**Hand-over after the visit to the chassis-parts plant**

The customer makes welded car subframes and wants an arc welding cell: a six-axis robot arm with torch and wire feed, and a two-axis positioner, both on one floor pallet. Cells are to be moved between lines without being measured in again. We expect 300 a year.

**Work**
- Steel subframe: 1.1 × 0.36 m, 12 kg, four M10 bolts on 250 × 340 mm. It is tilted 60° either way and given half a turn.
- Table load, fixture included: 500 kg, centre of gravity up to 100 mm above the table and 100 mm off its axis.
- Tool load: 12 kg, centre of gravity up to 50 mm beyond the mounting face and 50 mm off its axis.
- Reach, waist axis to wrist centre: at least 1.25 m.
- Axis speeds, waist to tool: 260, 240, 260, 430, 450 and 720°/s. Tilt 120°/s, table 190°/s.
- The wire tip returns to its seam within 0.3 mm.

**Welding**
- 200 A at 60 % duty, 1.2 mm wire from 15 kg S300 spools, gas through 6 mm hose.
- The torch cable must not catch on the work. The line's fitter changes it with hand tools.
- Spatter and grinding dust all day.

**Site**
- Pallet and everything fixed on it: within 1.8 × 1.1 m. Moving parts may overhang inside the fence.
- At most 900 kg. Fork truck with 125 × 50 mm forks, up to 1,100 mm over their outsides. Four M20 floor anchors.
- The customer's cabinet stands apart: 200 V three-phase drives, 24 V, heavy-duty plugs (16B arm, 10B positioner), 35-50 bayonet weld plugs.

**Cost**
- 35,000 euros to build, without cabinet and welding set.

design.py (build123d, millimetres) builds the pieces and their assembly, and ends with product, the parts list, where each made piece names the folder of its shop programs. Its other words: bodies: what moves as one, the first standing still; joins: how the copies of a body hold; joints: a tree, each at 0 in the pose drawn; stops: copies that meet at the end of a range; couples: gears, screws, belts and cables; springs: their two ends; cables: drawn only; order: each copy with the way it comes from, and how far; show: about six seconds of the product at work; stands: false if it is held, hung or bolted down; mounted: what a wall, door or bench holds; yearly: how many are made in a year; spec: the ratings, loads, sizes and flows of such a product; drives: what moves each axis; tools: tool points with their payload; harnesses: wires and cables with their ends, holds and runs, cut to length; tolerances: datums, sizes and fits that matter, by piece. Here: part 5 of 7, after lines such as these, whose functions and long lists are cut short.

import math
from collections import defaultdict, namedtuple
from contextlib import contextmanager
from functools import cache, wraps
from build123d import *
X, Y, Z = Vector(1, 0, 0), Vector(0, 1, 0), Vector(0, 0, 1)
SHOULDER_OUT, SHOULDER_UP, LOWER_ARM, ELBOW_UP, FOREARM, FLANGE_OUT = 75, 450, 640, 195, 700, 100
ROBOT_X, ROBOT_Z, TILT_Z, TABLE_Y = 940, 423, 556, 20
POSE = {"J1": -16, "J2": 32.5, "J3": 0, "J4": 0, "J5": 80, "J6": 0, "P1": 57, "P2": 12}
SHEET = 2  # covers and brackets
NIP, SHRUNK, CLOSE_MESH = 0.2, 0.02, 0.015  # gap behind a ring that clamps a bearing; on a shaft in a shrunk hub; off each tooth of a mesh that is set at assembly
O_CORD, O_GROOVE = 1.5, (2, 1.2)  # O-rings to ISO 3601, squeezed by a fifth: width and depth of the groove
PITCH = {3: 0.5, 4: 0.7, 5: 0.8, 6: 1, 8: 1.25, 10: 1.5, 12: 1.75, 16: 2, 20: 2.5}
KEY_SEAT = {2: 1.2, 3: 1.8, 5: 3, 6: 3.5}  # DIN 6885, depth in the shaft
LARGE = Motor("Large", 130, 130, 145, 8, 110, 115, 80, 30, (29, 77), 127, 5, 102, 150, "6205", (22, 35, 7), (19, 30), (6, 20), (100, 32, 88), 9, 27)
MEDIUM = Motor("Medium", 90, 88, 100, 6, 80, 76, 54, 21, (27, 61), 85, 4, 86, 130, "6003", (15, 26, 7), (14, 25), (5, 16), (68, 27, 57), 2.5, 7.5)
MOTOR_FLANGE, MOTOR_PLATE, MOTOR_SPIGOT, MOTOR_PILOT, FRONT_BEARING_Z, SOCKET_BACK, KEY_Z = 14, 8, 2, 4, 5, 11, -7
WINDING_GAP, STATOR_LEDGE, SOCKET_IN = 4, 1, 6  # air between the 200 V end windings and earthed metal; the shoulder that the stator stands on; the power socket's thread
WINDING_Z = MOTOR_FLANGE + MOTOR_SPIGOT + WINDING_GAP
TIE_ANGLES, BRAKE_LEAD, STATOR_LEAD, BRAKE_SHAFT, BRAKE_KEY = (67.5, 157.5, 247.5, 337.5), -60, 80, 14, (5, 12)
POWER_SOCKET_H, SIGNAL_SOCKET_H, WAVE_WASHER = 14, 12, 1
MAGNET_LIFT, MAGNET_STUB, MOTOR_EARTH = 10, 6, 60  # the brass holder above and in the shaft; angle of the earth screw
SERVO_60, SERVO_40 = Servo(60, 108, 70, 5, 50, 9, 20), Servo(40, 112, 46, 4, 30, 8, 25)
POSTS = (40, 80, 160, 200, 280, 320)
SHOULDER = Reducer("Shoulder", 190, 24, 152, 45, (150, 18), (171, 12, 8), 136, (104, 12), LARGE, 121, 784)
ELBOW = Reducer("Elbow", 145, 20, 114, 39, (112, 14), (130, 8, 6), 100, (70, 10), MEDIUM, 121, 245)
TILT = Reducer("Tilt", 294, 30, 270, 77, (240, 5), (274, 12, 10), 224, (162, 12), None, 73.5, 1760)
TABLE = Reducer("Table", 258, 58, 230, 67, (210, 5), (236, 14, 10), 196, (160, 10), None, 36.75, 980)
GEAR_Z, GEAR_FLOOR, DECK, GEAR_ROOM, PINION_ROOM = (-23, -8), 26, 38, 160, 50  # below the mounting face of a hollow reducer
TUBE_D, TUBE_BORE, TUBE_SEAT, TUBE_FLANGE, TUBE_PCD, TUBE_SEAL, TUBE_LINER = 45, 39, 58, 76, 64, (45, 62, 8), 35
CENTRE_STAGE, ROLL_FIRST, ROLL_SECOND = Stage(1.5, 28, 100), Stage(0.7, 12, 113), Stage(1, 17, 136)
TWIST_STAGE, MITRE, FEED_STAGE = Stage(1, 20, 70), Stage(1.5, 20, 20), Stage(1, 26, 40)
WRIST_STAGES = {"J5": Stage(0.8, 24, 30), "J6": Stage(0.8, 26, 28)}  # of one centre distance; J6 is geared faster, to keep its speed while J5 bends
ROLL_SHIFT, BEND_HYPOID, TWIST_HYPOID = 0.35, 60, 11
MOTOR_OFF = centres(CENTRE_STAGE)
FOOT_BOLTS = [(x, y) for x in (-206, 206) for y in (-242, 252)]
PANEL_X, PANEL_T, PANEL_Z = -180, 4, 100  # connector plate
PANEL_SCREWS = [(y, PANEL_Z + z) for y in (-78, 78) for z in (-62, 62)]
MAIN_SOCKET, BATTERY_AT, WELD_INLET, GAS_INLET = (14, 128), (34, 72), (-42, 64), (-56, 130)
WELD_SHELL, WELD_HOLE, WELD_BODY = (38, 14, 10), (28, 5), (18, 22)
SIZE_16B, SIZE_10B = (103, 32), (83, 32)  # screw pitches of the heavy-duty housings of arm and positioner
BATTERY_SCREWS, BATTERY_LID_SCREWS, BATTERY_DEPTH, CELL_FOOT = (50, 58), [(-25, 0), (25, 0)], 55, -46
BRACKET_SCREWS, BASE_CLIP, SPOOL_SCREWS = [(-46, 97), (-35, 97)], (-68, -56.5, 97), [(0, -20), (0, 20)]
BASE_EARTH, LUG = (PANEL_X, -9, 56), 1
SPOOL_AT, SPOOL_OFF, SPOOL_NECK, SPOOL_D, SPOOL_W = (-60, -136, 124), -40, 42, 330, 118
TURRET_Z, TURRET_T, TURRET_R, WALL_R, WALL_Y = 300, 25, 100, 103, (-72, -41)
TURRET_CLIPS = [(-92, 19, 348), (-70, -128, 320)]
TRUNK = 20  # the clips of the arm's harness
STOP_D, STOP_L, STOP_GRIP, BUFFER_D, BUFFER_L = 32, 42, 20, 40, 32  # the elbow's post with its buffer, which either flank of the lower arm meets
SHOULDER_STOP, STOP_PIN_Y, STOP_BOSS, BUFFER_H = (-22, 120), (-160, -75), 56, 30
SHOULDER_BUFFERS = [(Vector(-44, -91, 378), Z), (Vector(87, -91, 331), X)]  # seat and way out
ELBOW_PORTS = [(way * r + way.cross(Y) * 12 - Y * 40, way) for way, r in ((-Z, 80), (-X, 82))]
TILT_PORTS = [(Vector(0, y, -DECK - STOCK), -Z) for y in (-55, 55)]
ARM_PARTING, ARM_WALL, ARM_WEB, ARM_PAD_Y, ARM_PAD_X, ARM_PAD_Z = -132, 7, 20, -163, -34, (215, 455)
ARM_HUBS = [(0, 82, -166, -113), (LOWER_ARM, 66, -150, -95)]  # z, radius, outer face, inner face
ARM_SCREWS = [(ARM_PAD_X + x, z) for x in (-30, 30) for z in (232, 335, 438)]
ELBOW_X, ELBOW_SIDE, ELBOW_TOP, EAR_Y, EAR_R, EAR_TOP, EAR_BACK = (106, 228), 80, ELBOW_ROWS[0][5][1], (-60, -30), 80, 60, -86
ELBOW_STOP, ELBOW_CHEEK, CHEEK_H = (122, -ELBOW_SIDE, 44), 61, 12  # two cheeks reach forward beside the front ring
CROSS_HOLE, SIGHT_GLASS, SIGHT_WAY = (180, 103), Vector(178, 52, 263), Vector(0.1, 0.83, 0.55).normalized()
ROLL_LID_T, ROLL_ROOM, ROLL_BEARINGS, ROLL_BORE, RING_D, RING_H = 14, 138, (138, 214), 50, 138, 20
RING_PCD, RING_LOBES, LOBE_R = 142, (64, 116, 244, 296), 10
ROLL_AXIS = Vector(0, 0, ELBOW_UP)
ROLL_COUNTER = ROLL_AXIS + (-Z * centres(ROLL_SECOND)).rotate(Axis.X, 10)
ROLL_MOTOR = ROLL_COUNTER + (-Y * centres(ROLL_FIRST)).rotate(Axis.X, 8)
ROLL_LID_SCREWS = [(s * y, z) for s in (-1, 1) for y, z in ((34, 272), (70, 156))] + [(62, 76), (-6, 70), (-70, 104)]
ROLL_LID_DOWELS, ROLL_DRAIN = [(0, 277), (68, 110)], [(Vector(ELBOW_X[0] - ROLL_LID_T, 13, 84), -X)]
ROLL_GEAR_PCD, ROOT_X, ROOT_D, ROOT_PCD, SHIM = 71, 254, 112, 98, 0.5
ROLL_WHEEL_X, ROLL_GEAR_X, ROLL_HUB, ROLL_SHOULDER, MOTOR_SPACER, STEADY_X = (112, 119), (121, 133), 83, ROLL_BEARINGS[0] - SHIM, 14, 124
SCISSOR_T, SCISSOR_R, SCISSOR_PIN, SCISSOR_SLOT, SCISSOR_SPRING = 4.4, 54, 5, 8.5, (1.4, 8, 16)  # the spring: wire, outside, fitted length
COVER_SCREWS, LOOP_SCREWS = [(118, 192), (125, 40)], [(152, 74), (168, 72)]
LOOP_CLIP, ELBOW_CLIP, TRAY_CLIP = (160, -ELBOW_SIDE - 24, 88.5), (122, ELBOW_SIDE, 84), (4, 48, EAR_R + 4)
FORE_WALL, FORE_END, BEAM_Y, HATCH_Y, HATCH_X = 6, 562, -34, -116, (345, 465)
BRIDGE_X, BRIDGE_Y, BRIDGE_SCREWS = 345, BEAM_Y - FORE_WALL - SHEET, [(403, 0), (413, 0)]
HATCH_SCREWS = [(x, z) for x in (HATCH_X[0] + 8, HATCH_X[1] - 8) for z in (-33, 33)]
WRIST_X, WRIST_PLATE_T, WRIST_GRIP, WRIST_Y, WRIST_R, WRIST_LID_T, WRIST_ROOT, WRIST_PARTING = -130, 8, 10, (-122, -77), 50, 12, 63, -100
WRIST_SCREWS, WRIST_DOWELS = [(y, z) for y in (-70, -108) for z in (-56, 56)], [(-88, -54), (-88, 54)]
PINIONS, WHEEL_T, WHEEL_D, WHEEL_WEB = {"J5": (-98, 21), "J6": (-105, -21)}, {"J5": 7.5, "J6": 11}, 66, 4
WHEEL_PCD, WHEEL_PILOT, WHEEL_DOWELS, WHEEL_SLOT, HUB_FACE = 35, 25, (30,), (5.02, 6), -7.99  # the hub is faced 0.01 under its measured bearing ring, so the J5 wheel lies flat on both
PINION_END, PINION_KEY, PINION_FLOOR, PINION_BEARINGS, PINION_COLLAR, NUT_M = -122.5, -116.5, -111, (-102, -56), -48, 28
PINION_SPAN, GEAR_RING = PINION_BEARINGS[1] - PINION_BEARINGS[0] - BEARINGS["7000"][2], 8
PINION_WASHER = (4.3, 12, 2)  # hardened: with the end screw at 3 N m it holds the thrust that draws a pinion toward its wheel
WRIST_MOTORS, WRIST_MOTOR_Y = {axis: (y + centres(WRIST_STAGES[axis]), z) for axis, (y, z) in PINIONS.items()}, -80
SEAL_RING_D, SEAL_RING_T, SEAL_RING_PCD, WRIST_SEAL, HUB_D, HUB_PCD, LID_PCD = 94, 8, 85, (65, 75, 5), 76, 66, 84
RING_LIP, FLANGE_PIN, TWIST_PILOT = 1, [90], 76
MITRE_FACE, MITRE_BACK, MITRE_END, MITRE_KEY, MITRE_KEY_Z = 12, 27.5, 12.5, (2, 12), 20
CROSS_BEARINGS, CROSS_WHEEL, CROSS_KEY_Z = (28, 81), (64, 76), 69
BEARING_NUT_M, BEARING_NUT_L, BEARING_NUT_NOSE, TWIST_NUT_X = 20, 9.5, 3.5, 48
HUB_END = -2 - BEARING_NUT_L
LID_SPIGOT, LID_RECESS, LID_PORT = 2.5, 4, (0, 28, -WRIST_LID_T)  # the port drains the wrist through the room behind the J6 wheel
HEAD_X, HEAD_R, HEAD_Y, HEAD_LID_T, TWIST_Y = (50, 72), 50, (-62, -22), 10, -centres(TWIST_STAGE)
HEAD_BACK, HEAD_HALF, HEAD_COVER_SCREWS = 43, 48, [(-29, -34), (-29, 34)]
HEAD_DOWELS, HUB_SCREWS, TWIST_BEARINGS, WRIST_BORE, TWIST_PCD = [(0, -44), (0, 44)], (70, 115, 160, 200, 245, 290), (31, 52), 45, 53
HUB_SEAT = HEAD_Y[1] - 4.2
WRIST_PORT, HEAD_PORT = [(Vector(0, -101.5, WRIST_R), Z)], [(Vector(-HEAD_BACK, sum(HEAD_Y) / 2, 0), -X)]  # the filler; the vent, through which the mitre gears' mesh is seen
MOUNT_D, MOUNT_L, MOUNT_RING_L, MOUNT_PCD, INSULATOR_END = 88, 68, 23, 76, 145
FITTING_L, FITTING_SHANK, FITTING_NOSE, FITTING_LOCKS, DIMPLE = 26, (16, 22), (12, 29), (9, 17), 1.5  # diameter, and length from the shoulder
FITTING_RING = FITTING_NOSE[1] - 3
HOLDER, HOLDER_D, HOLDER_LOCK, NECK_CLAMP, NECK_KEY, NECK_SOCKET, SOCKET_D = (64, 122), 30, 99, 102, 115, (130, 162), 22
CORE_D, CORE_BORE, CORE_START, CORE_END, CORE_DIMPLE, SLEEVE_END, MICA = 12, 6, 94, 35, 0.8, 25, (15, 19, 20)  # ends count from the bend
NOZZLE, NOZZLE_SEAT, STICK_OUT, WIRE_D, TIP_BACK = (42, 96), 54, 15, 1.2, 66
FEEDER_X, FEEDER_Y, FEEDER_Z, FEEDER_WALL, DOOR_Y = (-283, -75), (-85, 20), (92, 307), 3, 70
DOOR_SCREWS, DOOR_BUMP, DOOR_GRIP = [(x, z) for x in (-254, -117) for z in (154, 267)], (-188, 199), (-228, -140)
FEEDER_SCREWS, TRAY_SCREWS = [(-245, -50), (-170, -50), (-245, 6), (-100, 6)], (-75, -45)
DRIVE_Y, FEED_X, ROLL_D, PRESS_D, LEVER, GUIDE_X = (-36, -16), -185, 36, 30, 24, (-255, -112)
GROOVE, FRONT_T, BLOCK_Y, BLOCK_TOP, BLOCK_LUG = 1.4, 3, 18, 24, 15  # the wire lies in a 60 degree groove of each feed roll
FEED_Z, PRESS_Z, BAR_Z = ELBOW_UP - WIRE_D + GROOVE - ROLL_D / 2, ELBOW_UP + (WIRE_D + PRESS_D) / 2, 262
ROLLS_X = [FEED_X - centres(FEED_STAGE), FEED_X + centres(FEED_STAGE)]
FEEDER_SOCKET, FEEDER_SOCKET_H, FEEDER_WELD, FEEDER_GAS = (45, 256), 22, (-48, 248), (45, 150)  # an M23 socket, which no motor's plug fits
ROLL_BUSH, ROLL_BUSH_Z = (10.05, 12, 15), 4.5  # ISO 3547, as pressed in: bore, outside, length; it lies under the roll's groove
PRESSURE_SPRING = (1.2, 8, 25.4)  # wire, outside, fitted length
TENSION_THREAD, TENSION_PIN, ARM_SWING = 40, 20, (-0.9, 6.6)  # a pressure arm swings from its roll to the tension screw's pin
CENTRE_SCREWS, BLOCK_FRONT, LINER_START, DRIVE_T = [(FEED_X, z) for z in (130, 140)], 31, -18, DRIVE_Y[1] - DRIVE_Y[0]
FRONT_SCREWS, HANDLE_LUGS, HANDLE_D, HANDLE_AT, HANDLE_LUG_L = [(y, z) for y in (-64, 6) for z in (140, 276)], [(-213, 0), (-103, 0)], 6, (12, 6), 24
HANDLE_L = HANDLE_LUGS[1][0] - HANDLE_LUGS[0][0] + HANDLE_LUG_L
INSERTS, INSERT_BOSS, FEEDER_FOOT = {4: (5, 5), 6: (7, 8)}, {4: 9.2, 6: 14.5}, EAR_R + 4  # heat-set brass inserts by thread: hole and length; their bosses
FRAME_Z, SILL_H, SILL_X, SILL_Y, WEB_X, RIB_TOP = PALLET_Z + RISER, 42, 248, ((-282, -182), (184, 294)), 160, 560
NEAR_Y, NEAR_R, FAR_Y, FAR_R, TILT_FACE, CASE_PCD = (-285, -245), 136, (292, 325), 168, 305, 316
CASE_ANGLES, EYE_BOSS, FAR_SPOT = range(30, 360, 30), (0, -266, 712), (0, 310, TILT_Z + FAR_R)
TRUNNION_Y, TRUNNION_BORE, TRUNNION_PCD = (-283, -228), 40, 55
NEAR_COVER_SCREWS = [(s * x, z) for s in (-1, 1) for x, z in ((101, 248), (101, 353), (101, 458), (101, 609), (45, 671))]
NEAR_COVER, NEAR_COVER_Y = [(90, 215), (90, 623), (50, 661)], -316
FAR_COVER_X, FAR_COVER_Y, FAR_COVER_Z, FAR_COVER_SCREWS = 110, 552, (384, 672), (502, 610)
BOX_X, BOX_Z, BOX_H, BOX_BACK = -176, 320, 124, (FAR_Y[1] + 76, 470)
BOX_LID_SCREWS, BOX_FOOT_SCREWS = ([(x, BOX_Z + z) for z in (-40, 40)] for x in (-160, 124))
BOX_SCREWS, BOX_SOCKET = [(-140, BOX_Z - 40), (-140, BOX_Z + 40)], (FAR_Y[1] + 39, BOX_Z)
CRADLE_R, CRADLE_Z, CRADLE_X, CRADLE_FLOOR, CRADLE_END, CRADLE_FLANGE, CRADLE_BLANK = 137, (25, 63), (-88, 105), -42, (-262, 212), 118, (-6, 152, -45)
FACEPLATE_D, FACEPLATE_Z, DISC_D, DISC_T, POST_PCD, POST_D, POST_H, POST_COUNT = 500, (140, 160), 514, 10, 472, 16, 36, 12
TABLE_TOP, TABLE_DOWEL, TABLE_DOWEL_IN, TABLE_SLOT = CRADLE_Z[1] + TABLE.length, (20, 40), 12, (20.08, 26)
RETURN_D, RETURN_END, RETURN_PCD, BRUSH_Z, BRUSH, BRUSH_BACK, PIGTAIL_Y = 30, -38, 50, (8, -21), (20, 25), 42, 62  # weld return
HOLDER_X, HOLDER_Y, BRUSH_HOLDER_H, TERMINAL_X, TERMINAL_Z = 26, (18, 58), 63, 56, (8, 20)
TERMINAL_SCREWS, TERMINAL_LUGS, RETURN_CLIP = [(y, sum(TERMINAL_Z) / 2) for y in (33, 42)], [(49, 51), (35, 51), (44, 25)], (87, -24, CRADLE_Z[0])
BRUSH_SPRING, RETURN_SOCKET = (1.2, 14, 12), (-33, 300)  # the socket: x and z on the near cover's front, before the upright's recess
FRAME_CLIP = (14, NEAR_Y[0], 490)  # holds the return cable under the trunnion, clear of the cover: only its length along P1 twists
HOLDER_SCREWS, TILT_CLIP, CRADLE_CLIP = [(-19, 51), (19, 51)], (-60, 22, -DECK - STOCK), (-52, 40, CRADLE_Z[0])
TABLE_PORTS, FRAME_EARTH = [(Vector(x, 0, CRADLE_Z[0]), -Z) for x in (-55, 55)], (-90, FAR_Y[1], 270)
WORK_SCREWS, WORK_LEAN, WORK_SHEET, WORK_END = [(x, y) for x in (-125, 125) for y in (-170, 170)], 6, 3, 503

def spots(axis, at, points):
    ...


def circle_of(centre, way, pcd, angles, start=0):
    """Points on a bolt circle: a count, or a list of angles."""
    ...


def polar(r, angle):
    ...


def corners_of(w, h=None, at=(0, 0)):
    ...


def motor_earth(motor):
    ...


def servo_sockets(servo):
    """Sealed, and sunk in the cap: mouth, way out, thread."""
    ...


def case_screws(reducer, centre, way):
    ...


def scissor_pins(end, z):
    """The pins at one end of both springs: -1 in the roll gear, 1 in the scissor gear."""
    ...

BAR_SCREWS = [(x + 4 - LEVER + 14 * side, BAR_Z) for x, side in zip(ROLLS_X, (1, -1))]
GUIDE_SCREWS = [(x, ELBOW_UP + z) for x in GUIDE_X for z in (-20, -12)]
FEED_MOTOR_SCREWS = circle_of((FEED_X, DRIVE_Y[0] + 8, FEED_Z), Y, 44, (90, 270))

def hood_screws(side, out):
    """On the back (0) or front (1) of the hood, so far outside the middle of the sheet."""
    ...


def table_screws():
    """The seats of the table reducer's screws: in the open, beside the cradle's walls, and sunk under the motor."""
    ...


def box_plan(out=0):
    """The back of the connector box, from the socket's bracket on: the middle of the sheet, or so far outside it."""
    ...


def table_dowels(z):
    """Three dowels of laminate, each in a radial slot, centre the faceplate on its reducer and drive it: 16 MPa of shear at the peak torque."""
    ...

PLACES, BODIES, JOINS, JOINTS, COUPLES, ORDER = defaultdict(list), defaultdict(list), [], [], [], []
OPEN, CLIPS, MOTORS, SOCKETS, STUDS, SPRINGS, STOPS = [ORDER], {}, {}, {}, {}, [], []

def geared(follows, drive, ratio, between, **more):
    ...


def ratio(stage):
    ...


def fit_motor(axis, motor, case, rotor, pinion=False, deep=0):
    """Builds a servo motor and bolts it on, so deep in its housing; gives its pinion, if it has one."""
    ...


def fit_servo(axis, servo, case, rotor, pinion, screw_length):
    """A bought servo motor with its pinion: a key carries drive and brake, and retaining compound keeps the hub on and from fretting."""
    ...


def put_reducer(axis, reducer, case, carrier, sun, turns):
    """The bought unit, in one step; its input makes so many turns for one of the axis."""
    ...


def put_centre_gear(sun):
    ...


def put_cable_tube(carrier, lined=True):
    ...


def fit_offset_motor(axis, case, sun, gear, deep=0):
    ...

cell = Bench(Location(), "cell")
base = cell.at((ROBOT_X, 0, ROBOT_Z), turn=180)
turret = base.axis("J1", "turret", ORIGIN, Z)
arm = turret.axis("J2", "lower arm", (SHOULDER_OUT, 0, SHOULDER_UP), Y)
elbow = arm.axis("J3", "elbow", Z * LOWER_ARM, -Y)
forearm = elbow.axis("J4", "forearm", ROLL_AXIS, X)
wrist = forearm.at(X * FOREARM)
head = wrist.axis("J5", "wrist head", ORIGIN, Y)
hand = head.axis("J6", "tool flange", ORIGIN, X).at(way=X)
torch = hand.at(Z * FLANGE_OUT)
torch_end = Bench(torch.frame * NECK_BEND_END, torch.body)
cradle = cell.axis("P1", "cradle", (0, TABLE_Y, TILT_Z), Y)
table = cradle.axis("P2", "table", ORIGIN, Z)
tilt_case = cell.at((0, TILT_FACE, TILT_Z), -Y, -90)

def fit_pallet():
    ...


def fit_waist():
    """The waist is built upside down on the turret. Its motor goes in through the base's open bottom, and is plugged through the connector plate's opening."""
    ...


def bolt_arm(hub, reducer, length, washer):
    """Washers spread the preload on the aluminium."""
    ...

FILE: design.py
def fit_shoulder():
    case, motor = turret.at((SHOULDER_OUT, WALL_Y[0], SHOULDER_UP), -Y), turret.at((SHOULDER_OUT, WALL_Y[1], SHOULDER_UP), Y, 45)
    rotor = motor.shaft("J2 rotor")
    with case.aside("shoulder reducer"):
        put_reducer("J2", SHOULDER, case, arm.at(Y * WALL_Y[0], -Y), rotor.at(Z * (WALL_Y[0] - WALL_Y[1]), -Z), SHOULDER.ratio)
    case.screws(8, 30, case_screws(SHOULDER, Z * (SHOULDER.flange - 8), Z))
    fit_motor("J2", LARGE, motor, rotor)
    for seat, way in SHOULDER_BUFFERS:
        turret.each("Shoulder buffer", [seat], way, come=[way * 20, -Y * 80])
    with arm.aside("lower arm", -Y):
        arm.each("Shoulder stop", spots(Y, STOP_PIN_Y[0], [SHOULDER_STOP]), Y, 60, press=arm.put("Lower arm"))
    bolt_arm(ARM_HUBS[0], SHOULDER, 40, 2.5)


def fit_mitre(shaft, come):
    shaft.at(Z * MITRE_BACK).put("Mitre shim", come)
    shaft.key(8, MITRE_KEY_Z, MITRE_KEY, [X * 2, *come])
    mitre = shaft.put("Mitre gear", come)
    shaft.each("Large washer M4", [Z * MITRE_FACE], -Z, come=come)
    shaft.each("Screw M4x8", [Z * (MITRE_FACE - 1)], -Z, come=come)
    return mitre


def fit_wrist_head():
    """J6: mitre gear, twist shaft, spur stage and hollow flange. Gives the twist shaft and its mitre gear."""
    nose, ring_z = head.at(way=X), HEAD_X[1] + HEAD_LID_T
    twist = head.at(Y * TWIST_Y, X, 180).shaft("J6 twist shaft").meshed(TWIST_STAGE.pinion, hand, TWIST_STAGE.wheel)
    housing = head.put("Wrist head")
    nose.at(Z * 54).seal((50, 58, 4), housing)
    ring, _ = twist.bearing("698", TWIST_BEARINGS[0], head)
    twist.on(head).at(Z * (TWIST_BEARINGS[0] + 6), -Z).put("Bearing nut", -Z)
    with twist.aside("twist shaft"):
        shaft = twist.put("Twist shaft", press=ring)
        twist.bearing("6900", TWIST_BEARINGS[1], head, -Z, shaft=shaft)
    from_side = [-Z * 20, X * 50]
    twist.at(Z * (MITRE_BACK + SHIM)).put("Twist spacer", from_side)
    mitre = fit_mitre(twist, from_side)
    head.plugs(HEAD_PORT)
    head.each("Dowel 4x16", spots(X, HEAD_X[1] - 8, HEAD_DOWELS), X, press=housing)
    with nose.aside("flange unit"):
        flange = hand.put("Tool flange")
        torch.each("Dowel 4x10", circle_of(-Z * 5, Z, HUB_PCD, FLANGE_PIN), press=flange)
        with nose.aside("J6 seal ring", -Z):
            nose.at(Z * (ring_z + SEAL_RING_T), -Z).seal(WRIST_SEAL, nose.at(Z * ring_z).put("Seal ring"), -Z)
        hand.bearing("RA6008", ring_z - 8, head, -Z, shaft=flange)
        head.put("Head lid", -X)
        hand.each("Dowel 3x10", circle_of(Z * (TWIST_PILOT - 4.5), Z, TWIST_PCD, 1), come=-Z, press=flange)
        gear = hand.put("Twist gear", -Z)
        hand.screws(3, 25, circle_of(Z * 93, Z, TWIST_PCD, 6, 30))
    nose.screws(3, 20, circle_of(Z * (ring_z + 4.5), Z, SEAL_RING_PCD, 8, 22.5))
    geared(twist.body, "J6", -ratio(TWIST_STAGE), [shaft, gear])
    return twist, mitre


def fit_wrist():
    outer, inner = WRIST_Y
    hub, ring, lid = head.at(Y * inner, Y), wrist.at(Y * inner, Y), wrist.at(Y * outer, Y)
    twist = head.at(Y * TWIST_Y, X, 180).meshed(TWIST_STAGE.pinion, hand, TWIST_STAGE.wheel)
    cross = head.at(Y * TWIST_Y, -Y).shaft("J6 cross shaft").meshed(MITRE.pinion, twist, MITRE.wheel)
    shafts = {axis: wrist.at((0, *at), X).shaft(f"{axis} pinion shaft") for axis, at in PINIONS.items()}
    drivers, pinions = {}, {}
    with wrist.aside("wrist motors", X, 130):
        wrist.put("Wrist plate")
        for axis, shaft in shafts.items():
            case = wrist.at((WRIST_X - WRIST_PLATE_T, *WRIST_MOTORS[axis]), -X)
            rotor = case.shaft(f"{axis} rotor").meshed(WRIST_STAGES[axis].pinion, shaft, WRIST_STAGES[axis].wheel)
            drivers[axis] = fit_servo(axis, SERVO_40, case, rotor, f"{axis} wrist pinion", 12)
    wrist.each("Dowel 5x20", spots(X, WRIST_X - 15, WRIST_DOWELS), X, press="Forearm-1")
    with wrist.aside("wrist", X):
        wrist.put("Wrist housing")
        for axis, shaft in shafts.items():
            shaft.on(wrist).at(Z * PINION_COLLAR).put("Pinion shim", -Z, 100)
            with shaft.aside(f"{axis} pinion shaft", -Z, 130):
                pinions[axis] = shaft.put(f"{axis} hypoid pinion")
                between = shaft.at(Z * (PINION_BEARINGS[1] - PINION_SPAN))
                shaft.bearing("7000", PINION_BEARINGS[1], wrist, -Z, 90, shaft=pinions[axis])
                between.put("Pinion sleeve", -Z, 90)  # sleeve and spacer are of one length, so the pair keeps the preload that it is ground for
                between.on(wrist).put("Pinion spacer", -Z, 90)
                shaft.bearing("7000", PINION_BEARINGS[0], wrist, -Z, shaft=pinions[axis])
                shaft.at(Z * (PINION_BEARINGS[0] - GEAR_RING)).put("Gear ring", -Z)
                shaft.at((5 - KEY_SEAT[3], 0, PINION_KEY)).put("Key 3x10", X)
            shaft.on(wrist).put("Bearing keeper", -Z)
            geared(f"{axis} rotor", shaft.body, ratio(WRIST_STAGES[axis]), [drivers[axis], shaft.put(f"{axis} wrist gear", -Z)])
            shaft.each("Pinion washer", [Z * (PINION_END - 0.5)], -Z)
            shaft.screws(4, 10, [Z * (PINION_END - 0.5 - PINION_WASHER[2])], -Z)
        with hub.aside("bend hub"):
            bend_hub = hub.put("Bend hub")
            with ring.aside("J5 seal ring", -Z):
                ring.at(Z * SEAL_RING_T, -Z).seal(WRIST_SEAL, ring.put("Seal ring"), -Z)
            hub.bearing("RA6008", -8, wrist, -Z, shaft=bend_hub)
            inner_ring, _ = cross.bearing("698", CROSS_BEARINGS[0], head)
            hub.at(Z * (HUB_END + BEARING_NUT_L)).put("Bearing nut", -Z)
            back, web = -Z * (8 + SHIM), -Z * (8 + SHIM + WHEEL_WEB)
            hub.each("Dowel 5x10", circle_of(web, Z, WHEEL_PCD, WHEEL_DOWELS), come=-Z, press=bend_hub)
            hub.at(back).put("J5 wheel shim", -Z)
            geared("J5 pinion shaft", "J5", BEND_HYPOID, [pinions["J5"], hub.at(back, -Z).put("J5 hypoid wheel")], unit=True)
            hub.screws(4, 12, circle_of(web, Z, WHEEL_PCD, 6), -Z)
            cross_shaft = cross.put("Cross shaft", press=inner_ring)
            driver = fit_mitre(cross, [-Z * 40])
            cross.at(Z * (CROSS_WHEEL[0] - SHIM)).put("J6 wheel shim")
            cross.key(10, CROSS_KEY_Z, (3, 10))
        ring.screws(3, 12, circle_of(Z * 4.5, Z, SEAL_RING_PCD, 8, 22.5))
        geared("J6 pinion shaft", cross.body, TWIST_HYPOID, [pinions["J6"], cross.at(Z * CROSS_WHEEL[1], -Z).put("J6 hypoid wheel", -Z, press=cross_shaft)], unit=True)
        cross.at(Z * CROSS_WHEEL[1]).put("Lock nut")
        cross.bearing("688", CROSS_BEARINGS[1], wrist, shaft=cross_shaft)
        lid.put("Wrist lid", -Z)
        lid.screws(4, 16, circle_of(Z * (4 - WRIST_LID_T), Z, LID_PCD, 6), -Z)
        lid.each("Oil plug", [LID_PORT], -Z)
        wrist.plugs(WRIST_PORT)
        with head.aside("wrist head", Y):
            twist, mitre = fit_wrist_head()
        geared(cross.body, twist.body, -ratio(MITRE), [driver, mitre])
        head.screws(4, 40, circle_of(Y * HUB_SEAT, Y, HUB_PCD, HUB_SCREWS), Y)
        head.put("Head cover", Y)
        head.screws(3, 8, spots(Y, HEAD_Y[1] + SHEET, HEAD_COVER_SCREWS), Y)
    wrist.screws(6, 30, spots(X, WRIST_X + WRIST_GRIP, WRIST_SCREWS), X, further=180)


def fit_roll_drive(housing):
    """J4: spindle with the forearm, two spur stages, lid and motor."""
    rear, front = ELBOW_X
    spindle, bore_line, lid_x = forearm.at(way=X), elbow.at(ROLL_AXIS, X), rear - ROLL_LID_T
    counter = elbow.at(ROLL_COUNTER, X).shaft("J4 countershaft").meshed(ROLL_SECOND.pinion, spindle, ROLL_SECOND.wheel)
    case = elbow.at(ROLL_MOTOR + X * (lid_x - MOTOR_SPACER), -X)
    rotor = case.shaft("J4 rotor").meshed(ROLL_FIRST.pinion, counter, ROLL_FIRST.wheel)
    spindle.bearing("6816", ROLL_BEARINGS[1], elbow, seat=housing)
    counter.bearing("6900", ROLL_ROOM, elbow, -Z, seat=housing)
    rotor.bearing("696", lid_x - MOTOR_SPACER - STEADY_X - 5, elbow, seat=housing)
    with bore_line.aside("front ring"):
        bore_line.at(Z * (front + 10), -Z).seal((85, 100, 9), bore_line.at(Z * front).put("Front ring"), -Z)
    bore_line.screws(6, 25, circle_of(Z * (front + RING_H - 7), Z, RING_PCD, RING_LOBES))
    with spindle.aside("forearm", travel=180):  # drawn home from behind, against a tube that backs the inner ring through the empty rear seat
        forearm.put("Forearm")
        forearm.put("Tie bridge", [-Y * 5, X * 26, -Y * 90])
        forearm.screws(4, 8, spots(Y, BRIDGE_Y, BRIDGE_SCREWS), -Y, 70)
        spindle.put("Roll spindle", -Z)
        spindle.screws(6, 20, circle_of(Z * 245, Z, ROOT_PCD, 8), -Z)
        fit_wrist()
    spindle.bearing("6816", ROLL_BEARINGS[0], elbow, -Z, 80, seat=housing)
    spindle.at(Z * ROLL_SHOULDER).put("Spindle shim", -Z)  # picked to take the play out of the two bearings
    with spindle.aside("roll gear", -Z):  # a drift in one setting hole winds the halves into line; a 5 mm pin in the other holds them, and is pulled to the rear once the countershaft is in
        gear, (back, parting) = spindle.put("Roll gear"), ROLL_GEAR_X
        spindle.each("Scissor pin", scissor_pins(-1, back - NIP), press=gear)
        for side in (1, -1):
            spindle.each("Scissor spring", [(side * SCISSOR_R, -SCISSOR_SPRING[2] / 2, parting - SCISSOR_SLOT + SCISSOR_SPRING[1] / 2)], Y, come=Z)
        with spindle.aside("scissor gear"):
            scissor = spindle.put("Scissor gear")
            spindle.each("Scissor pin", scissor_pins(1, parting + SCISSOR_T), -Z, press=scissor)
    spindle.screws(4, 16, circle_of(Z * (ROLL_SHOULDER - 9), Z, ROLL_GEAR_PCD, 6), -Z)
    with counter.aside("countershaft", -Z):
        geared(counter.body, "J4", -ratio(ROLL_SECOND), [counter.put("Roll countershaft"), gear])
        counter.at((7 - KEY_SEAT[5], 0, 113.5)).put("Key 5x12", X)
        wheel = counter.put("Roll wheel", -Z, press="Roll countershaft-1")
        counter.bearing("6900", rear - 6, elbow, -Z, shaft="Roll countershaft-1")
    elbow.each("Dowel 5x16", spots(X, rear + 8, ROLL_LID_DOWELS), -X, press=housing)
    with elbow.aside("roll lid", [-X * 25, Z * 260]):
        bore_line.at(Z * lid_x).seal((60, 80, 8), elbow.put("Roll lid"), -Z)
        elbow.plugs(ROLL_DRAIN)
    elbow.screws(5, 20, spots(X, lid_x + 5, ROLL_LID_SCREWS), -X)
    case.put("Motor spacer")
    geared(rotor.body, counter.body, ratio(ROLL_FIRST), [fit_servo("J4", SERVO_60, case, rotor, "Roll pinion", 30), wheel])


def fit_elbow():
    outer, inner = EAR_Y
    case, motor = elbow.at(Y * outer, -Y), elbow.at(Y * inner, Y, 45)
    rotor = motor.shaft("J3 rotor")
    with elbow.aside("upper arm", Y, 30):
        housing = elbow.put("Elbow housing")
        fit_roll_drive(housing)
        elbow.each("Sight glass", [SIGHT_GLASS - SIGHT_WAY * 3], SIGHT_WAY)
        post = elbow.at(ELBOW_STOP, -Y)
        post.at(Z * (STOP_L - BUFFER_L)).put("Stop buffer", press=post.put("Elbow stop"))
        post.screws(10, 40, [Z * STOP_GRIP], further=20)
        elbow.plugs(ELBOW_PORTS)
        with case.aside("elbow reducer"):
            put_reducer("J3", ELBOW, case, arm.at((0, outer, LOWER_ARM), -Y), rotor.at(Z * (outer - inner), -Z), ELBOW.ratio)
        case.screws(6, 25, case_screws(ELBOW, Z * (ELBOW.flange - 6), Z))
        fit_motor("J3", MEDIUM, motor, rotor)
    bolt_arm(ARM_HUBS[1], ELBOW, 35, 2)


def fit_pressure_arm(name, deck, roll):
    """The sprung arm rests on the wire; a thumb screw sets its pressure, or takes it off."""
    pivot, seat, length = deck.at(X * LEVER, Y), deck.at((4 - LEVER, 6, 5)), PRESSURE_SPRING[2]
    lever = deck.on(pivot.shaft(f"{name} pressure arm", range=list(ARM_SWING), holds_by="load"))
    knob = seat.at(Z * length).shaft(f"{name} tension", type="screw", pitch=PITCH[8], range=[-360, 2340])
    bar, axle = lever.put("Pressure arm", Y), lever.at(Y * 12, Y)
    pivot.put("Arm pivot")
    _, roller = axle.step([axle.copy("Roller stud"), axle.shaft(f"{name} pressure roller").copy("Pressure roller")])
    SPRINGS.append({"copy": seat.put("Pressure spring", [Z * 12, Y * 40]), "from": [lever.body, seat.point()], "to": [knob.body, knob.point()]})
    for at, pair in zip(ARM_SWING, ([roller, roll], [bar, knob.put("Tension screw")])):
        STOPS.append({"joint": lever.body, "at": at, "between": pair})


def fit_wire_drive():
    back, front = DRIVE_Y
    motor = elbow.at((FEED_X, back, FEED_Z), Y)
    shaft = motor.at(turn=-90).shaft("wire feed")
    elbow.put("Drive plate")
    MOTORS["wire feed"] = dict(case=motor, by=motor.step([motor.copy("Feed motor"), shaft.copy("Feed motor shaft")], -Z))
    elbow.screws(5, 16, FEED_MOTOR_SCREWS, Y)
    hub = shaft.at(Z * (front - back))
    with hub.aside("feed pinion"):
        pinion = hub.put("Feed pinion", -Z, glue=hub.put("Feed hub"))
    hub.set_screw(4, 5, (3.5, 0, 13))
    elbow.at(Y * front).put("Spring bar", Y)
    elbow.screws(5, 25, spots(Y, front + 14, BAR_SCREWS), Y)
    for name, x in zip(("rear", "front"), ROLLS_X):
        stud = elbow.at((x, front, FEED_Z), Y)
        wheel = stud.shaft(f"{name} feed roll").meshed(FEED_STAGE.wheel, hub, FEED_STAGE.pinion)
        with wheel.aside(f"{name} bushed roll"):
            roll = wheel.put("Feed roll")
            wheel.at(Z * ROLL_BUSH_Z).put("Roll bush", press=roll)
        geared(f"{name} feed roll", shaft.body, -1 / ratio(FEED_STAGE), [roll, pinion])
        stud.put("Roll stud")
        fit_pressure_arm(name, elbow.at((x, front, PRESS_Z)), roll)
    elbow.put("Centre guide", Y)
    elbow.screws(4, 40, spots(Y, 14, CENTRE_SCREWS), Y)
    for name, x in zip(("Guide block", "Power block"), GUIDE_X):
        elbow.at((x, 0, ELBOW_UP)).put(name, Y)
    elbow.screws(4, 45, spots(Y, BLOCK_Y, GUIDE_SCREWS), Y)
    STUDS["feeder"], = elbow.screws(6, 10, [(GUIDE_X[1], BLOCK_Y + 2 * LUG, ELBOW_UP + BLOCK_LUG)], Y)
    elbow.each("Door standoff", spots(Y, front, DOOR_SCREWS), Y)


def fit_cable_end(name, mouth, screw_length):
    with mouth.aside(f"{name} cable end"):
        fitting = mouth.put("Cable fitting")
        mouth.at(-Z * FITTING_RING).put("O-ring 9.5", -Z)
    for z in FITTING_LOCKS:
        mouth.set_screw(6, screw_length, (FITTING_SHANK[0] / 2 - DIMPLE, 0, -z))
    return fitting


def fit_weld_socket(name, face, panel):
    SOCKETS[name] = face.put("Weld socket"), face
    face.at(-Z * panel, -Z).put("Socket shell")
    face.at(-Z * (panel + WELD_SHELL[2]), -Z).put("Panel nut")
    STUDS[f"{name} socket"], = face.screws(8, 12, [-Z * (WELD_BODY[1] + 2 * LUG)], -Z)


def fit_feeder():
    front = FEEDER_X[1] + FRONT_T
    elbow.put("Feeder tray")
    elbow.screws(8, 16, [(x, sum(EAR_Y) / 2, EAR_R + 4) for x in TRAY_SCREWS])
    elbow.put("Feeder insulator")
    with elbow.aside("wire feeder"):
        case = elbow.put("Feeder case")
        elbow.each("Insert M6", spots(Z, FEEDER_FOOT, FEEDER_SCREWS), -Z, press=case)
        elbow.each("Insert M4", spots(X, front, FRONT_SCREWS), X, press=case)
        lugs = spots(Z, FEEDER_Z[1] + FRONT_T, HANDLE_LUGS)
        elbow.each("Insert M4", lugs, press=case)
        elbow.each("Handle lug", lugs)
        elbow.screws(4, 8, [lug + Z * 3 for lug in lugs])
        elbow.each("Handle bar", [lugs[0] + Vector(-HANDLE_LUG_L / 2, *HANDLE_AT)], X, HANDLE_L + 10)
        for lug in lugs:
            elbow.set_screw(5, 6, lug + Vector(0, *HANDLE_AT) + Y * (HANDLE_D / 2), Y)
        with elbow.aside("wire drive", [Z * 9, Y * 120]):
            fit_wire_drive()
        elbow.screws(6, 16, [(x, sum(DRIVE_Y) / 2, FEEDER_Z[0]) for x in ROLLS_X], -Z)
        with elbow.aside("feeder front", X):
            elbow.put("Feeder front")
            elbow.at(spots(X, FEEDER_X[1], [FEEDER_GAS])[0], X, 180).put("Gas valve", -Z)
            MOTORS["wire feed"]["socket"], = elbow.each("Feeder socket", spots(X, front, [FEEDER_SOCKET]), X)
            fit_weld_socket("feeder", elbow.at((front, *FEEDER_WELD), X), FRONT_T)
        elbow.each("Large washer M4", spots(X, front, FRONT_SCREWS), X)
        elbow.screws(4, 8, spots(X, front + 1, FRONT_SCREWS), X)
        inlet, outlet = (elbow.at((x, 0, ELBOW_UP), X) for x in GUIDE_X)
        inlet.put("Inlet guide", -Z)
        elbow.set_screw(5, 8, (GUIDE_X[0], 5.98, ELBOW_UP), Y)
        outlet.at(Z * LINER_START).put("Cable liner", travel=90, press="Power block-1")
        fitting = fit_cable_end("feeder", outlet.at(Z * BLOCK_FRONT), 10)
        outlet.at(Z * (BLOCK_FRONT + 2)).put("Pin boot", travel=30, press=fitting)
    elbow.screws(6, 12, spots(Z, EAR_R, FEEDER_SCREWS), -Z)


def fit_swan_neck():
    """The diffuser is hard silver soldered on the bare core; sleeve and jacket then go on from the rear."""
    torch.at(Z * NECK_SOCKET[1]).put("Neck olive")
    torch.at(Z * NECK_SOCKET[1]).put("Neck nut")
    with torch.aside("swan neck"):
        torch_end.put("Gas diffuser", solder=(neck := torch.put("Torch neck")))
        OPEN[-1].extend({"put": [torch.copy(name)], "along": neck} for name in ("Neck sleeve", "Neck jacket"))
        torch_end.put("Neck collar")
        torch_end.at(Z * (NOZZLE[0] - MICA[2])).put("Mica tube")
        torch_end.put("Contact tip")
        torch_end.put("Nozzle insulator")
        torch_end.put("Gas nozzle")
    torch.set_screw(4, 8, (CORE_DIMPLE - CORE_D / 2, 0, NECK_KEY), -X, 30)
    torch.set_screw(6, 8, (-CORE_D / 2, 0, NECK_CLAMP), -X, 40)


def fit_torch():
    end = MOUNT_L + MOUNT_RING_L
    torch.put("Torch mount")
    torch.screws(4, 50, circle_of(Z * 44, Z, HUB_PCD, 6), further=30)
    torch.put("Mount ring")
    torch.screws(4, 25, circle_of(Z * (end - 7), Z, MOUNT_PCD, 6, 30))
    with torch.aside("torch body", [Z * 54, Y * 200]):
        torch.put("Neck socket", glue=torch.put("Torch insulator"))
        with torch.aside("neck holder", -Z):
            torch.put("Neck holder")
            torch.at(Z * (HOLDER[1] - O_GROOVE[0] / 2)).put("O-ring 12")
        for way in (-Y, Y):
            torch.set_screw(6, 10, way * (HOLDER_D / 2 - DIMPLE) + Z * HOLDER_LOCK, way, 30)
        fit_cable_end("torch", torch.at(Z * HOLDER[0], -Z, 180), 8)
        fit_swan_neck()
    torch.screws(5, 20, circle_of(Z * (end + 10), Z, 60, 3), further=50)
    ORDER.append({"put": [torch.copy("Neck liner", press="Gas diffuser-1")], "in_place": "threaded"})

def fit_dress():
    """Connector plate, clips and the spool; the covers follow the harness."""
    face = PANEL_X - PANEL_T
    box = base.at(spots(X, face, [BATTERY_AT])[0], -X)
    with base.aside("connector plate", -X, 140):
        base.put("Connector plate")
        base.put("Harness bracket", X)
        base.screws(5, 16, spots(X, face, BRACKET_SCREWS), -X)
        base.each("Nut M5", spots(X, PANEL_X + 3, BRACKET_SCREWS), X)
        STUDS["base"], = base.screws(5, 12, [Vector(BASE_EARTH) + X * LUG], X)
        base.each("Nut M5", [Vector(BASE_EARTH) - X * PANEL_T], -X)
        base.at(BASE_CLIP, Y).clip("base", TRUNK, 12, sheet=3)
        base.each("Main socket", spots(X, face, [MAIN_SOCKET]), -X)
        base.screws(4, 10, spots(X, face - 5, corners_of(*SIZE_16B, MAIN_SOCKET)), -X)
        fit_weld_socket("base", base.at((face, *WELD_INLET), -X), PANEL_T)
        base.each("Gas union", spots(X, face, [GAS_INLET]), -X)
        box.put("Battery box")
        box.screws(4, 10, spots(Z, 5, corners_of(*BATTERY_SCREWS)[::2]))
        box.each("Cell", spots(Z, CELL_FOOT, corners_of(16)), travel=60)
        box.at(Z * 5).put("Battery lid")
        box.screws(3, 6, spots(Z, 7, BATTERY_LID_SCREWS))
    base.screws(6, 12, spots(X, face, PANEL_SCREWS), -X)
    turret.at(TURRET_CLIPS[0], turn=90).clip("turret", TRUNK)
    turret.at(TURRET_CLIPS[1], turn=90).clip("shoulder", TRUNK)
    arm.put("Arm cover", -Y)
    seats = spots(Y, ARM_PAD_Y - SHEET, ARM_SCREWS)
    arm.at(seats[3], -Y).clip("arm low", TRUNK, 12)
    arm.at(seats[5], -Y).clip("arm high", TRUNK, 12)
    arm.screws(6, 12, seats[:3], -Y)
    STUDS["arm"], = arm.screws(6, 12, [seats[4] - Y * LUG], -Y)
    elbow.put("Loop bracket", -Y)
    elbow.screws(5, 12, spots(Y, -ELBOW_SIDE - 3, LOOP_SCREWS), -Y)
    elbow.at(LOOP_CLIP, turn=180).clip("loop", TRUNK, 12, sheet=3)
    elbow.at(ELBOW_CLIP, Y, 90).clip("elbow", TRUNK)
    elbow.at(TRAY_CLIP, turn=90).clip("tray", 6, 12, sheet=4)
    spool = base.at(Vector(SPOOL_AT) + X * SPOOL_OFF, -Y)
    case = spool.put("Spool case")
    base.at(SPOOL_AT, -Y).screws(8, 25, spots(Z, 10, SPOOL_SCREWS), further=10)
    spool.at(Z * (SPOOL_NECK + 4)).shaft("spool").put("Wire spool", travel=120)
    spool.put("Spool lid", travel=70, snap=case)


def fit_arm_covers():
    forearm.put("Forearm hatch", -Y)
    forearm.screws(4, 10, spots(Y, HATCH_Y - SHEET, HATCH_SCREWS), -Y)
    elbow.put("Elbow cover", Y)
    elbow.screws(4, 8, spots(Y, ELBOW_SIDE + 3, COVER_SCREWS), Y)
    elbow.put("Feeder door", Y)
    elbow.screws(4, 12, spots(Y, DOOR_Y - 3.5, DOOR_SCREWS), Y)


def fit_table_drive():
    case, carrier = cradle.at(Z * CRADLE_Z[1]), table.at(Z * CRADLE_Z[1])
    sun = case.shaft("P2 centre gear")
    case.at(-Z * (GEAR_FLOOR + TUBE_SEAL[2])).seal(TUBE_SEAL, cradle.put("Cradle"))
    cradle.plugs(TABLE_PORTS)
    cradle.screws(5, 8, [CRADLE_BLANK], -Z)
    with case.aside("table reducer"):
        put_reducer("P2", TABLE, case, carrier, sun, TABLE.ratio)
        gear = put_centre_gear(sun)
    free, walled, sunk = table_screws()
    cradle.screws(10, 60, free + walled, -Z, 70)
    cradle.screws(10, 45, sunk, -Z, 70)
    put_cable_tube(carrier, lined=False)
    cradle.at(CRADLE_CLIP, -Z, 180).clip("cradle", 8)
    fit_offset_motor("P2", case.at((0, -MOTOR_OFF, -DECK), -Z, -90), sun, gear)


def fit_positioner():
    sun, carrier = tilt_case.shaft("P1 centre gear"), cradle.at(Y * (TILT_FACE - TABLE_Y), -Y)
    trunnion = cradle.at(Y * (TRUNNION_Y[0] - TABLE_Y), Y)
    cell.put("Positioner frame")
    cell.each("Washer M20", spots(Z, FRAME_Z + SILL_H, FOOT_BOLTS))
    cell.screws(20, 80, spots(Z, FRAME_Z + SILL_H + 3, FOOT_BOLTS))
    with cell.aside("table drive", travel=500):
        fit_table_drive()
    with trunnion.aside("trunnion", -Z):
        trunnion.bearing("6014", 5, cell, shaft=trunnion.put("Trunnion"))
    trunnion.screws(6, 60, circle_of(Z * 6, Z, TRUNNION_PCD, 6), -Z)
    with carrier.aside("tilt reducer", -Z, 120):
        put_reducer("P1", TILT, tilt_case, carrier, sun, -TILT.ratio)
        put_cable_tube(carrier)
    carrier.screws(12, 90, circle_of(Z * (12 - TILT.spigot[1]), Z, TILT.out[0], POSTS), -Z)
    gear = put_centre_gear(sun)
    with tilt_case.aside("tilt case", -Z):
        tilt_case.at(-Z * (GEAR_FLOOR + TUBE_SEAL[2])).seal(TUBE_SEAL, tilt_case.put("Tilt case"))
        tilt_case.plugs(TILT_PORTS)
    tilt_case.screws(10, 45, case_screws(TILT, -Z * 23, Z), -Z)
    tilt_case.screws(8, 25, circle_of(-Z * 29.5, Z, CASE_PCD, CASE_ANGLES), -Z)
    fit_offset_motor("P1", tilt_case.at((MOTOR_OFF, 0, -DECK), -Z), sun, gear)
    tilt_case.at(TILT_CLIP, -Z, -90).clip("tilt", 8)
    socket = cell.at(spots(X, BOX_X, [BOX_SOCKET])[0], -X, 90)
    cell.put("Socket bracket", Y)
    cell.screws(6, 12, spots(Y, FAR_Y[1] + PANEL_T, BOX_SCREWS), Y)
    STUDS["frame"], = cell.screws(5, 12, [Vector(FRAME_EARTH) + Y * LUG], Y)
    socket.put("Positioner socket")
    socket.screws(4, 10, spots(Z, 5, corners_of(*SIZE_10B)))


def fit_table():
    top, bolts = FACEPLATE_Z[1], lambda z: circle_of(Z * z, Z, TABLE.out[0], POSTS)
    table.each("Table dowel", table_dowels(TABLE_TOP - TABLE_DOWEL_IN), press="Table reducer carrier-1")
    table.put("Table insulator")
    table.put("Faceplate")
    table.each("Insulating bush", bolts(top - 8))
    table.each("Thick washer M10", bolts(top - 5))
    table.screws(10, 45, bolts(top - 1))
    table.put("Return shaft", travel=210)
    table.screws(6, 16, circle_of(Z * (top + 8), Z, RETURN_PCD, 4))
    table.each("Fixture post", circle_of(Z * top, Z, POST_PCD, POST_COUNT))
    disc = table.at(Z * (top + POST_H))
    disc.put("Fixture disc")
    disc.screws(8, 50, circle_of(Z * 3.5, Z, POST_PCD, POST_COUNT))


def fit_workpiece():
    fixture = table.at(Z * (FACEPLATE_Z[1] + POST_H + DISC_T))
    fixture.put("Workpiece", [Z * 2, Y * 500])
    fixture.screws(10, 16, spots(Z, 5, WORK_SCREWS), further=200)


def fit_weld_return():
    """The holder goes in beside the shaft, and is pushed up to it against the springs."""
    with cradle.aside("return brushes", [-Z * 4, Y * 9, -Z * 100]):
        cradle.put("Brush holder")
        cradle.each("Brush spring", [(0, BRUSH_BACK, z) for z in BRUSH_Z], Y, come=-Y)
        cradle.each("Return brush", [(0, RETURN_D / 2, z) for z in BRUSH_Z], Y, come=-Y)
        cradle.put("Return terminal", X)
        cradle.screws(4, 40, spots(X, TERMINAL_X, TERMINAL_SCREWS), X)
    cradle.screws(5, 70, spots(Z, CRADLE_Z[0] - BRUSH_HOLDER_H, HOLDER_SCREWS), -Z)
    STUDS["return"] = cradle.screws(6, 12, spots(Z, TERMINAL_Z[0] - 2 * LUG, TERMINAL_LUGS), -Z)
    cell.at(FRAME_CLIP, -Y).clip("upright", 10)
    cradle.at(RETURN_CLIP, -Z).clip("return", 10)


def fit_positioner_covers():
    with cradle.aside("hood", -Z, 130):
        band = cradle.put("Hood band")
        for side, (name, way) in enumerate((("Hood back", -X), ("Hood front", X))):
            cradle.each("Nut M6", hood_screws(side, -1), -way, weld=cradle.put(name, way, weld=band))
    for side, way in enumerate((-X, X)):
        cradle.screws(6, 16, hood_screws(side, 9), way, 120, way.rotate(Axis.Y, -POSE["P1"]) * 400)
    with cell.aside("near cover", -Y):
        flange = cell.put("Near cover flange")
        cell.put("Near cover", -Y, weld=[flange, cell.put("Near cover roof", -Y, weld=flange)])
        fit_weld_socket("return", cell.at(spots(Y, NEAR_COVER_Y, [RETURN_SOCKET])[0], -Y), SHEET)
    cell.screws(6, 12, spots(Y, NEAR_Y[0] - SHEET, NEAR_COVER_SCREWS), -Y)
    with cell.aside("connector box", Y, 240):
        wall = cell.put("Box wall")
        cell.put("Box floor", -Z, weld=wall)
        cell.put("Box roof", weld=wall)
    cell.screws(5, 8, spots(Y, box_plan(SHEET / 2)[0][1], BOX_LID_SCREWS), Y)
    cell.screws(6, 12, spots(Y, FAR_Y[1] + SHEET, BOX_FOOT_SCREWS), Y)
    with cell.aside("far cover", Y, 220):
        cell.put("Far cover end", Y, weld=cell.put("Far cover"))
    for way in (-X, X):
        cell.screws(6, 12, [way * FAR_COVER_X + Vector(0, TILT_FACE + DECK + 14, z) for z in FAR_COVER_SCREWS], way)


for fit in (fit_pallet, fit_positioner, fit_table, fit_weld_return, fit_positioner_covers, fit_waist, fit_shoulder, fit_elbow, fit_feeder, fit_torch, fit_dress, fit_arm_covers, fit_workpiece):
    fit()


# ======== Wiring
# Supply rails. Their sources, fuses, contactors and the stop button's circuit are in the controller's cabinet and the welding set.
#   200 V three-phase, one servo amplifier a motor: large 14 A, medium 4.5 A, 60 mm 2.8 A, 40 mm 1.3 A; up to three times that for seconds
#   24 V, 9 A: a brake output for each axis (0.8 A at most), feed motor driver 3.5 A, gas valve 0.2 A
#   5 V, 1.2 A: the encoders, each with its own RS-485 line to its amplifier
#   6 V, 1 mA: the battery box feeds the arm's encoders, which then only count turns; the positioner's back-up comes from the cabinet
#   Earth: a stud of its own on the base's connector plate and on the positioner's frame, a lead to the lower arm, and a core to a screw in each motor, whose bare flange earths its link
#   Welding current, 200 A at 60 % duty (155 A without end): base, feeder, torch; back by table, brush and the socket on the near cover
# Harness "Arm" reaches J1 to J6 and the feeder from the base's socket, harness "Positioner" P1 and P2 from its own.
# Solder joints are sleeved with shrink tube; an encoder cable's screen runs from a pin of its own to the shell of its plug
PHASES = {LARGE: ("AWG14", 14, 0.8), MEDIUM: ("AWG20", 4.5, 0.5), SERVO_60: ("AWG22", 2.8, 0.4), SERVO_40: ("AWG22", 1.3, 0.3)}
POWER_PINS = (("U", "red"), ("V", "white"), ("W", "black"), ("PE", "green-yellow"), ("brake +", "yellow"), ("brake -", "blue"))
ENCODER_PINS = (("+5V", "red", 0.15), ("GND", "black", 0.15), ("A", "white", 0.02), ("B", "green", 0.02), ("+6V", "orange", 0.01))
FEEDER_PINS = (("feed +", "red", 3.5), ("feed -", "black", 3.5), ("valve +", "yellow", 0.2), ("valve -", "blue", 0.2), ("tacho +", "white", 0.02), ("tacho -", "green", 0.02))
WELD_AMPS, BACK_UP, EARTH_WIRE = 155, {"+6V": (4, 1, "orange"), "GND": (1, 2, "black")}, "AWG14 PTFE green-yellow"  # back-up: place among an encoder's pins, tag of the battery box
ARM_FEEDER, ARM_SIGNALS, ARM_EARTH, POSITIONER_SIGNALS, POSITIONER_EARTH = 37, 51, 87, 21, 46  # first pins in the two sockets
WELD_LEADS = 14  # of 2.5 mm2 through the arm and in the torch cable, crimped together at each end: they slide on each other and bear 780 degrees a metre, and the 270 on the waist's axis take 630 at most


def end(bench, copy, by, at, out, **more):
    return {"on": copy, "by": by, "at": bench.point(at), "out": bench.way(out), **{key: bench.way(value) if isinstance(value, Vector) else value for key, value in more.items()}}


def weld_plug(name):
    socket, face = SOCKETS[name]
    return end(face, socket, "M23 2", Z * WELD_SHELL[1], Z, amps=400, mm2=50)


def weld_lug(name, bench, out):
    (_, face), screw = SOCKETS[name], STUDS[f"{name} socket"]
    return end(face, screw, "ring M8", -Z * WELD_BODY[1], X, row=-Z, amps=400, mm2=50) | {"out": bench.way(out)}


def weld_wires(net, start, to, count, mm2):
    return [[net, f"{start}.{k + 1}", f"{to}.{k + 1}", f"{mm2} mm2 silicone black", WELD_AMPS / count] for k in range(count)]


def fork(bench, at, along):
    return {"at": bench.point(at), "along": bench.way(along)}


def sleeved(*via):
    return {"via": list(via), "cover": "braid"}


def tubed(*via):
    return {"via": list(via), "cover": "sleeve"}  # leads inside a housing, kept together and off its edges


def led(bench, *points):
    return [bench.point(p) for p in points]


def power_wires(axis, start, pins, to):
    size, amps, brake = PHASES[MOTORS[axis]["size"]]
    if (axis, start) == ("J2", "main"):  # one size up, in the thick bundle through the waist
        size = "2.5 mm2"
    return [[f"{axis} {net}", f"{start}.{pins[k]}", to[k], f"{size if k < 4 or size == 'AWG22' else 'AWG24'} PTFE {colour}", (amps, amps, amps, 0, brake, brake)[k]] for k, (net, colour) in enumerate(POWER_PINS)]


def motor_lines(axes, signals):
    """Four pins a motor, the two large ones in the 16 A module; then two a brake. The encoders have a module of their own, six pins each with the screen."""
    pins = lambda n: [4 * n + k for k in (1, 2, 3, 4)] + [4 * len(axes) + 2 * n + k for k in (1, 2)]
    wires = [wire for n, axis in enumerate(axes) for wire in power_wires(axis, "main", pins(n), [f"{axis} power.{k + 1}" for k in range(6)])]
    cables = [{"kind": "5x0.14 screened robot cable", "d": 3.8, "from": "main", "to": f"{axis} encoder",
               "cores": [[net if net in BACK_UP else f"{axis} {net}", str(signals + 6 * n + k), str(k + 1), colour, amps] for k, (net, colour, amps) in enumerate(ENCODER_PINS)]} for n, axis in enumerate(axes)]
    return wires, cables


def motor_plugs(axis, power_exit, signal_exit, **more):
    """Angled plugs; the ways are in the motor's frame."""
    (power, at), (signal, beside), case = MOTORS[axis]["power"], MOTORS[axis]["signal"], MOTORS[axis]["case"]
    return {f"{axis} power": end(at, power, "M17 6", Z * POWER_SOCKET_H, Z, exit=case.way(power_exit), **more), f"{axis} encoder": end(beside, signal, "M12 5", Z * SIGNAL_SOCKET_H, Z, exit=case.way(signal_exit), **more)}


def servo_plugs(axis, *exits):
    """Angled where the ways out are given; else straight, and fitted after threading."""
    motor = MOTORS[axis]
    kinds = [{"exit": way} for way in exits] or 2 * [{"fitted_in_place": True}]
    return {f"{axis} {name}": end(motor["case"], motor["encoder"], plug, mouth, way, keyed="label", **kind)
            for (name, (mouth, way, _)), plug, kind in zip(servo_sockets(motor["size"]).items(), ("M12 power 6", "M8 5"), kinds)}


def motor_harnesses(axis):
    """Inside a motor: winding, earth and brake to the power socket, and the board to the encoder socket."""
    parts = MOTORS[axis]
    motor, case, (power, at), (signal, beside) = parts["size"], parts["case"], parts["power"], parts["signal"]
    head, level, ring = sum(motor.stack) - WINDING_Z, motor.shield - SOCKET_BACK, 0.4 * motor.stator
    brake_top = motor.shield + MOTOR_PLATE + MOTOR_SPIGOT + motor.brake[1]
    to_earth, to_winding, to_brake = (45, 75, 125) if motor is LARGE else (26, 50, 95)
    round_to = lambda angle, r, z: (*polar(r, angle), z)
    return [
        {"name": f"{axis} motor leads", "after": power,
         "ends": {"socket": end(at, power, "solder", -Z * SOCKET_IN, -Z, row=X, pitch=2.2), "winding": end(case, parts["winding"], "solder", round_to(STATOR_LEAD, ring, head), Z, row=X, pitch=2.2),
                  "earth": end(case, STUDS[axis], "ring M4", motor_earth(motor), Vector(*polar(1, MOTOR_EARTH - 110)), row=-Z, after=STUDS[axis]),
                  "brake": end(case, parts["brake"], "solder", round_to(BRAKE_LEAD - 25, motor.brake[2] / 2, brake_top + 0.6), Vector(*polar(1, BRAKE_LEAD + 78)), row=Y, pitch=1.5, after=parts["brake"])},
         "runs": [["socket", to_earth, "earth"], tubed("socket", to_winding, *led(case, round_to(40, ring - 6, level)), "winding"),
                  tubed("socket", to_brake, *led(case, round_to(-30, ring - 6, level), *(round_to(BRAKE_LEAD, motor.brake[2] / 2, z) for z in (motor.shield, brake_top))), "brake")],
         "wires": power_wires(axis, "socket", range(1, 7), ["winding.1", "winding.2", "winding.3", "earth.1", "brake.1", "brake.2"])},
        {"name": f"{axis} encoder leads", "after": parts["board"],
         "ends": {"board": {"board": parts["board"], "ref": "J1"}, "socket": end(beside, signal, "solder", -Z * 5, -Z, row=X, pitch=1.5)},
         "runs": [tubed("board", 76, "socket")],
         "wires": [[net, f"board.{k + 1}", f"socket.{k + 1}", f"AWG28 {colour}", amps] for k, (net, colour, amps) in enumerate(ENCODER_PINS)]}]
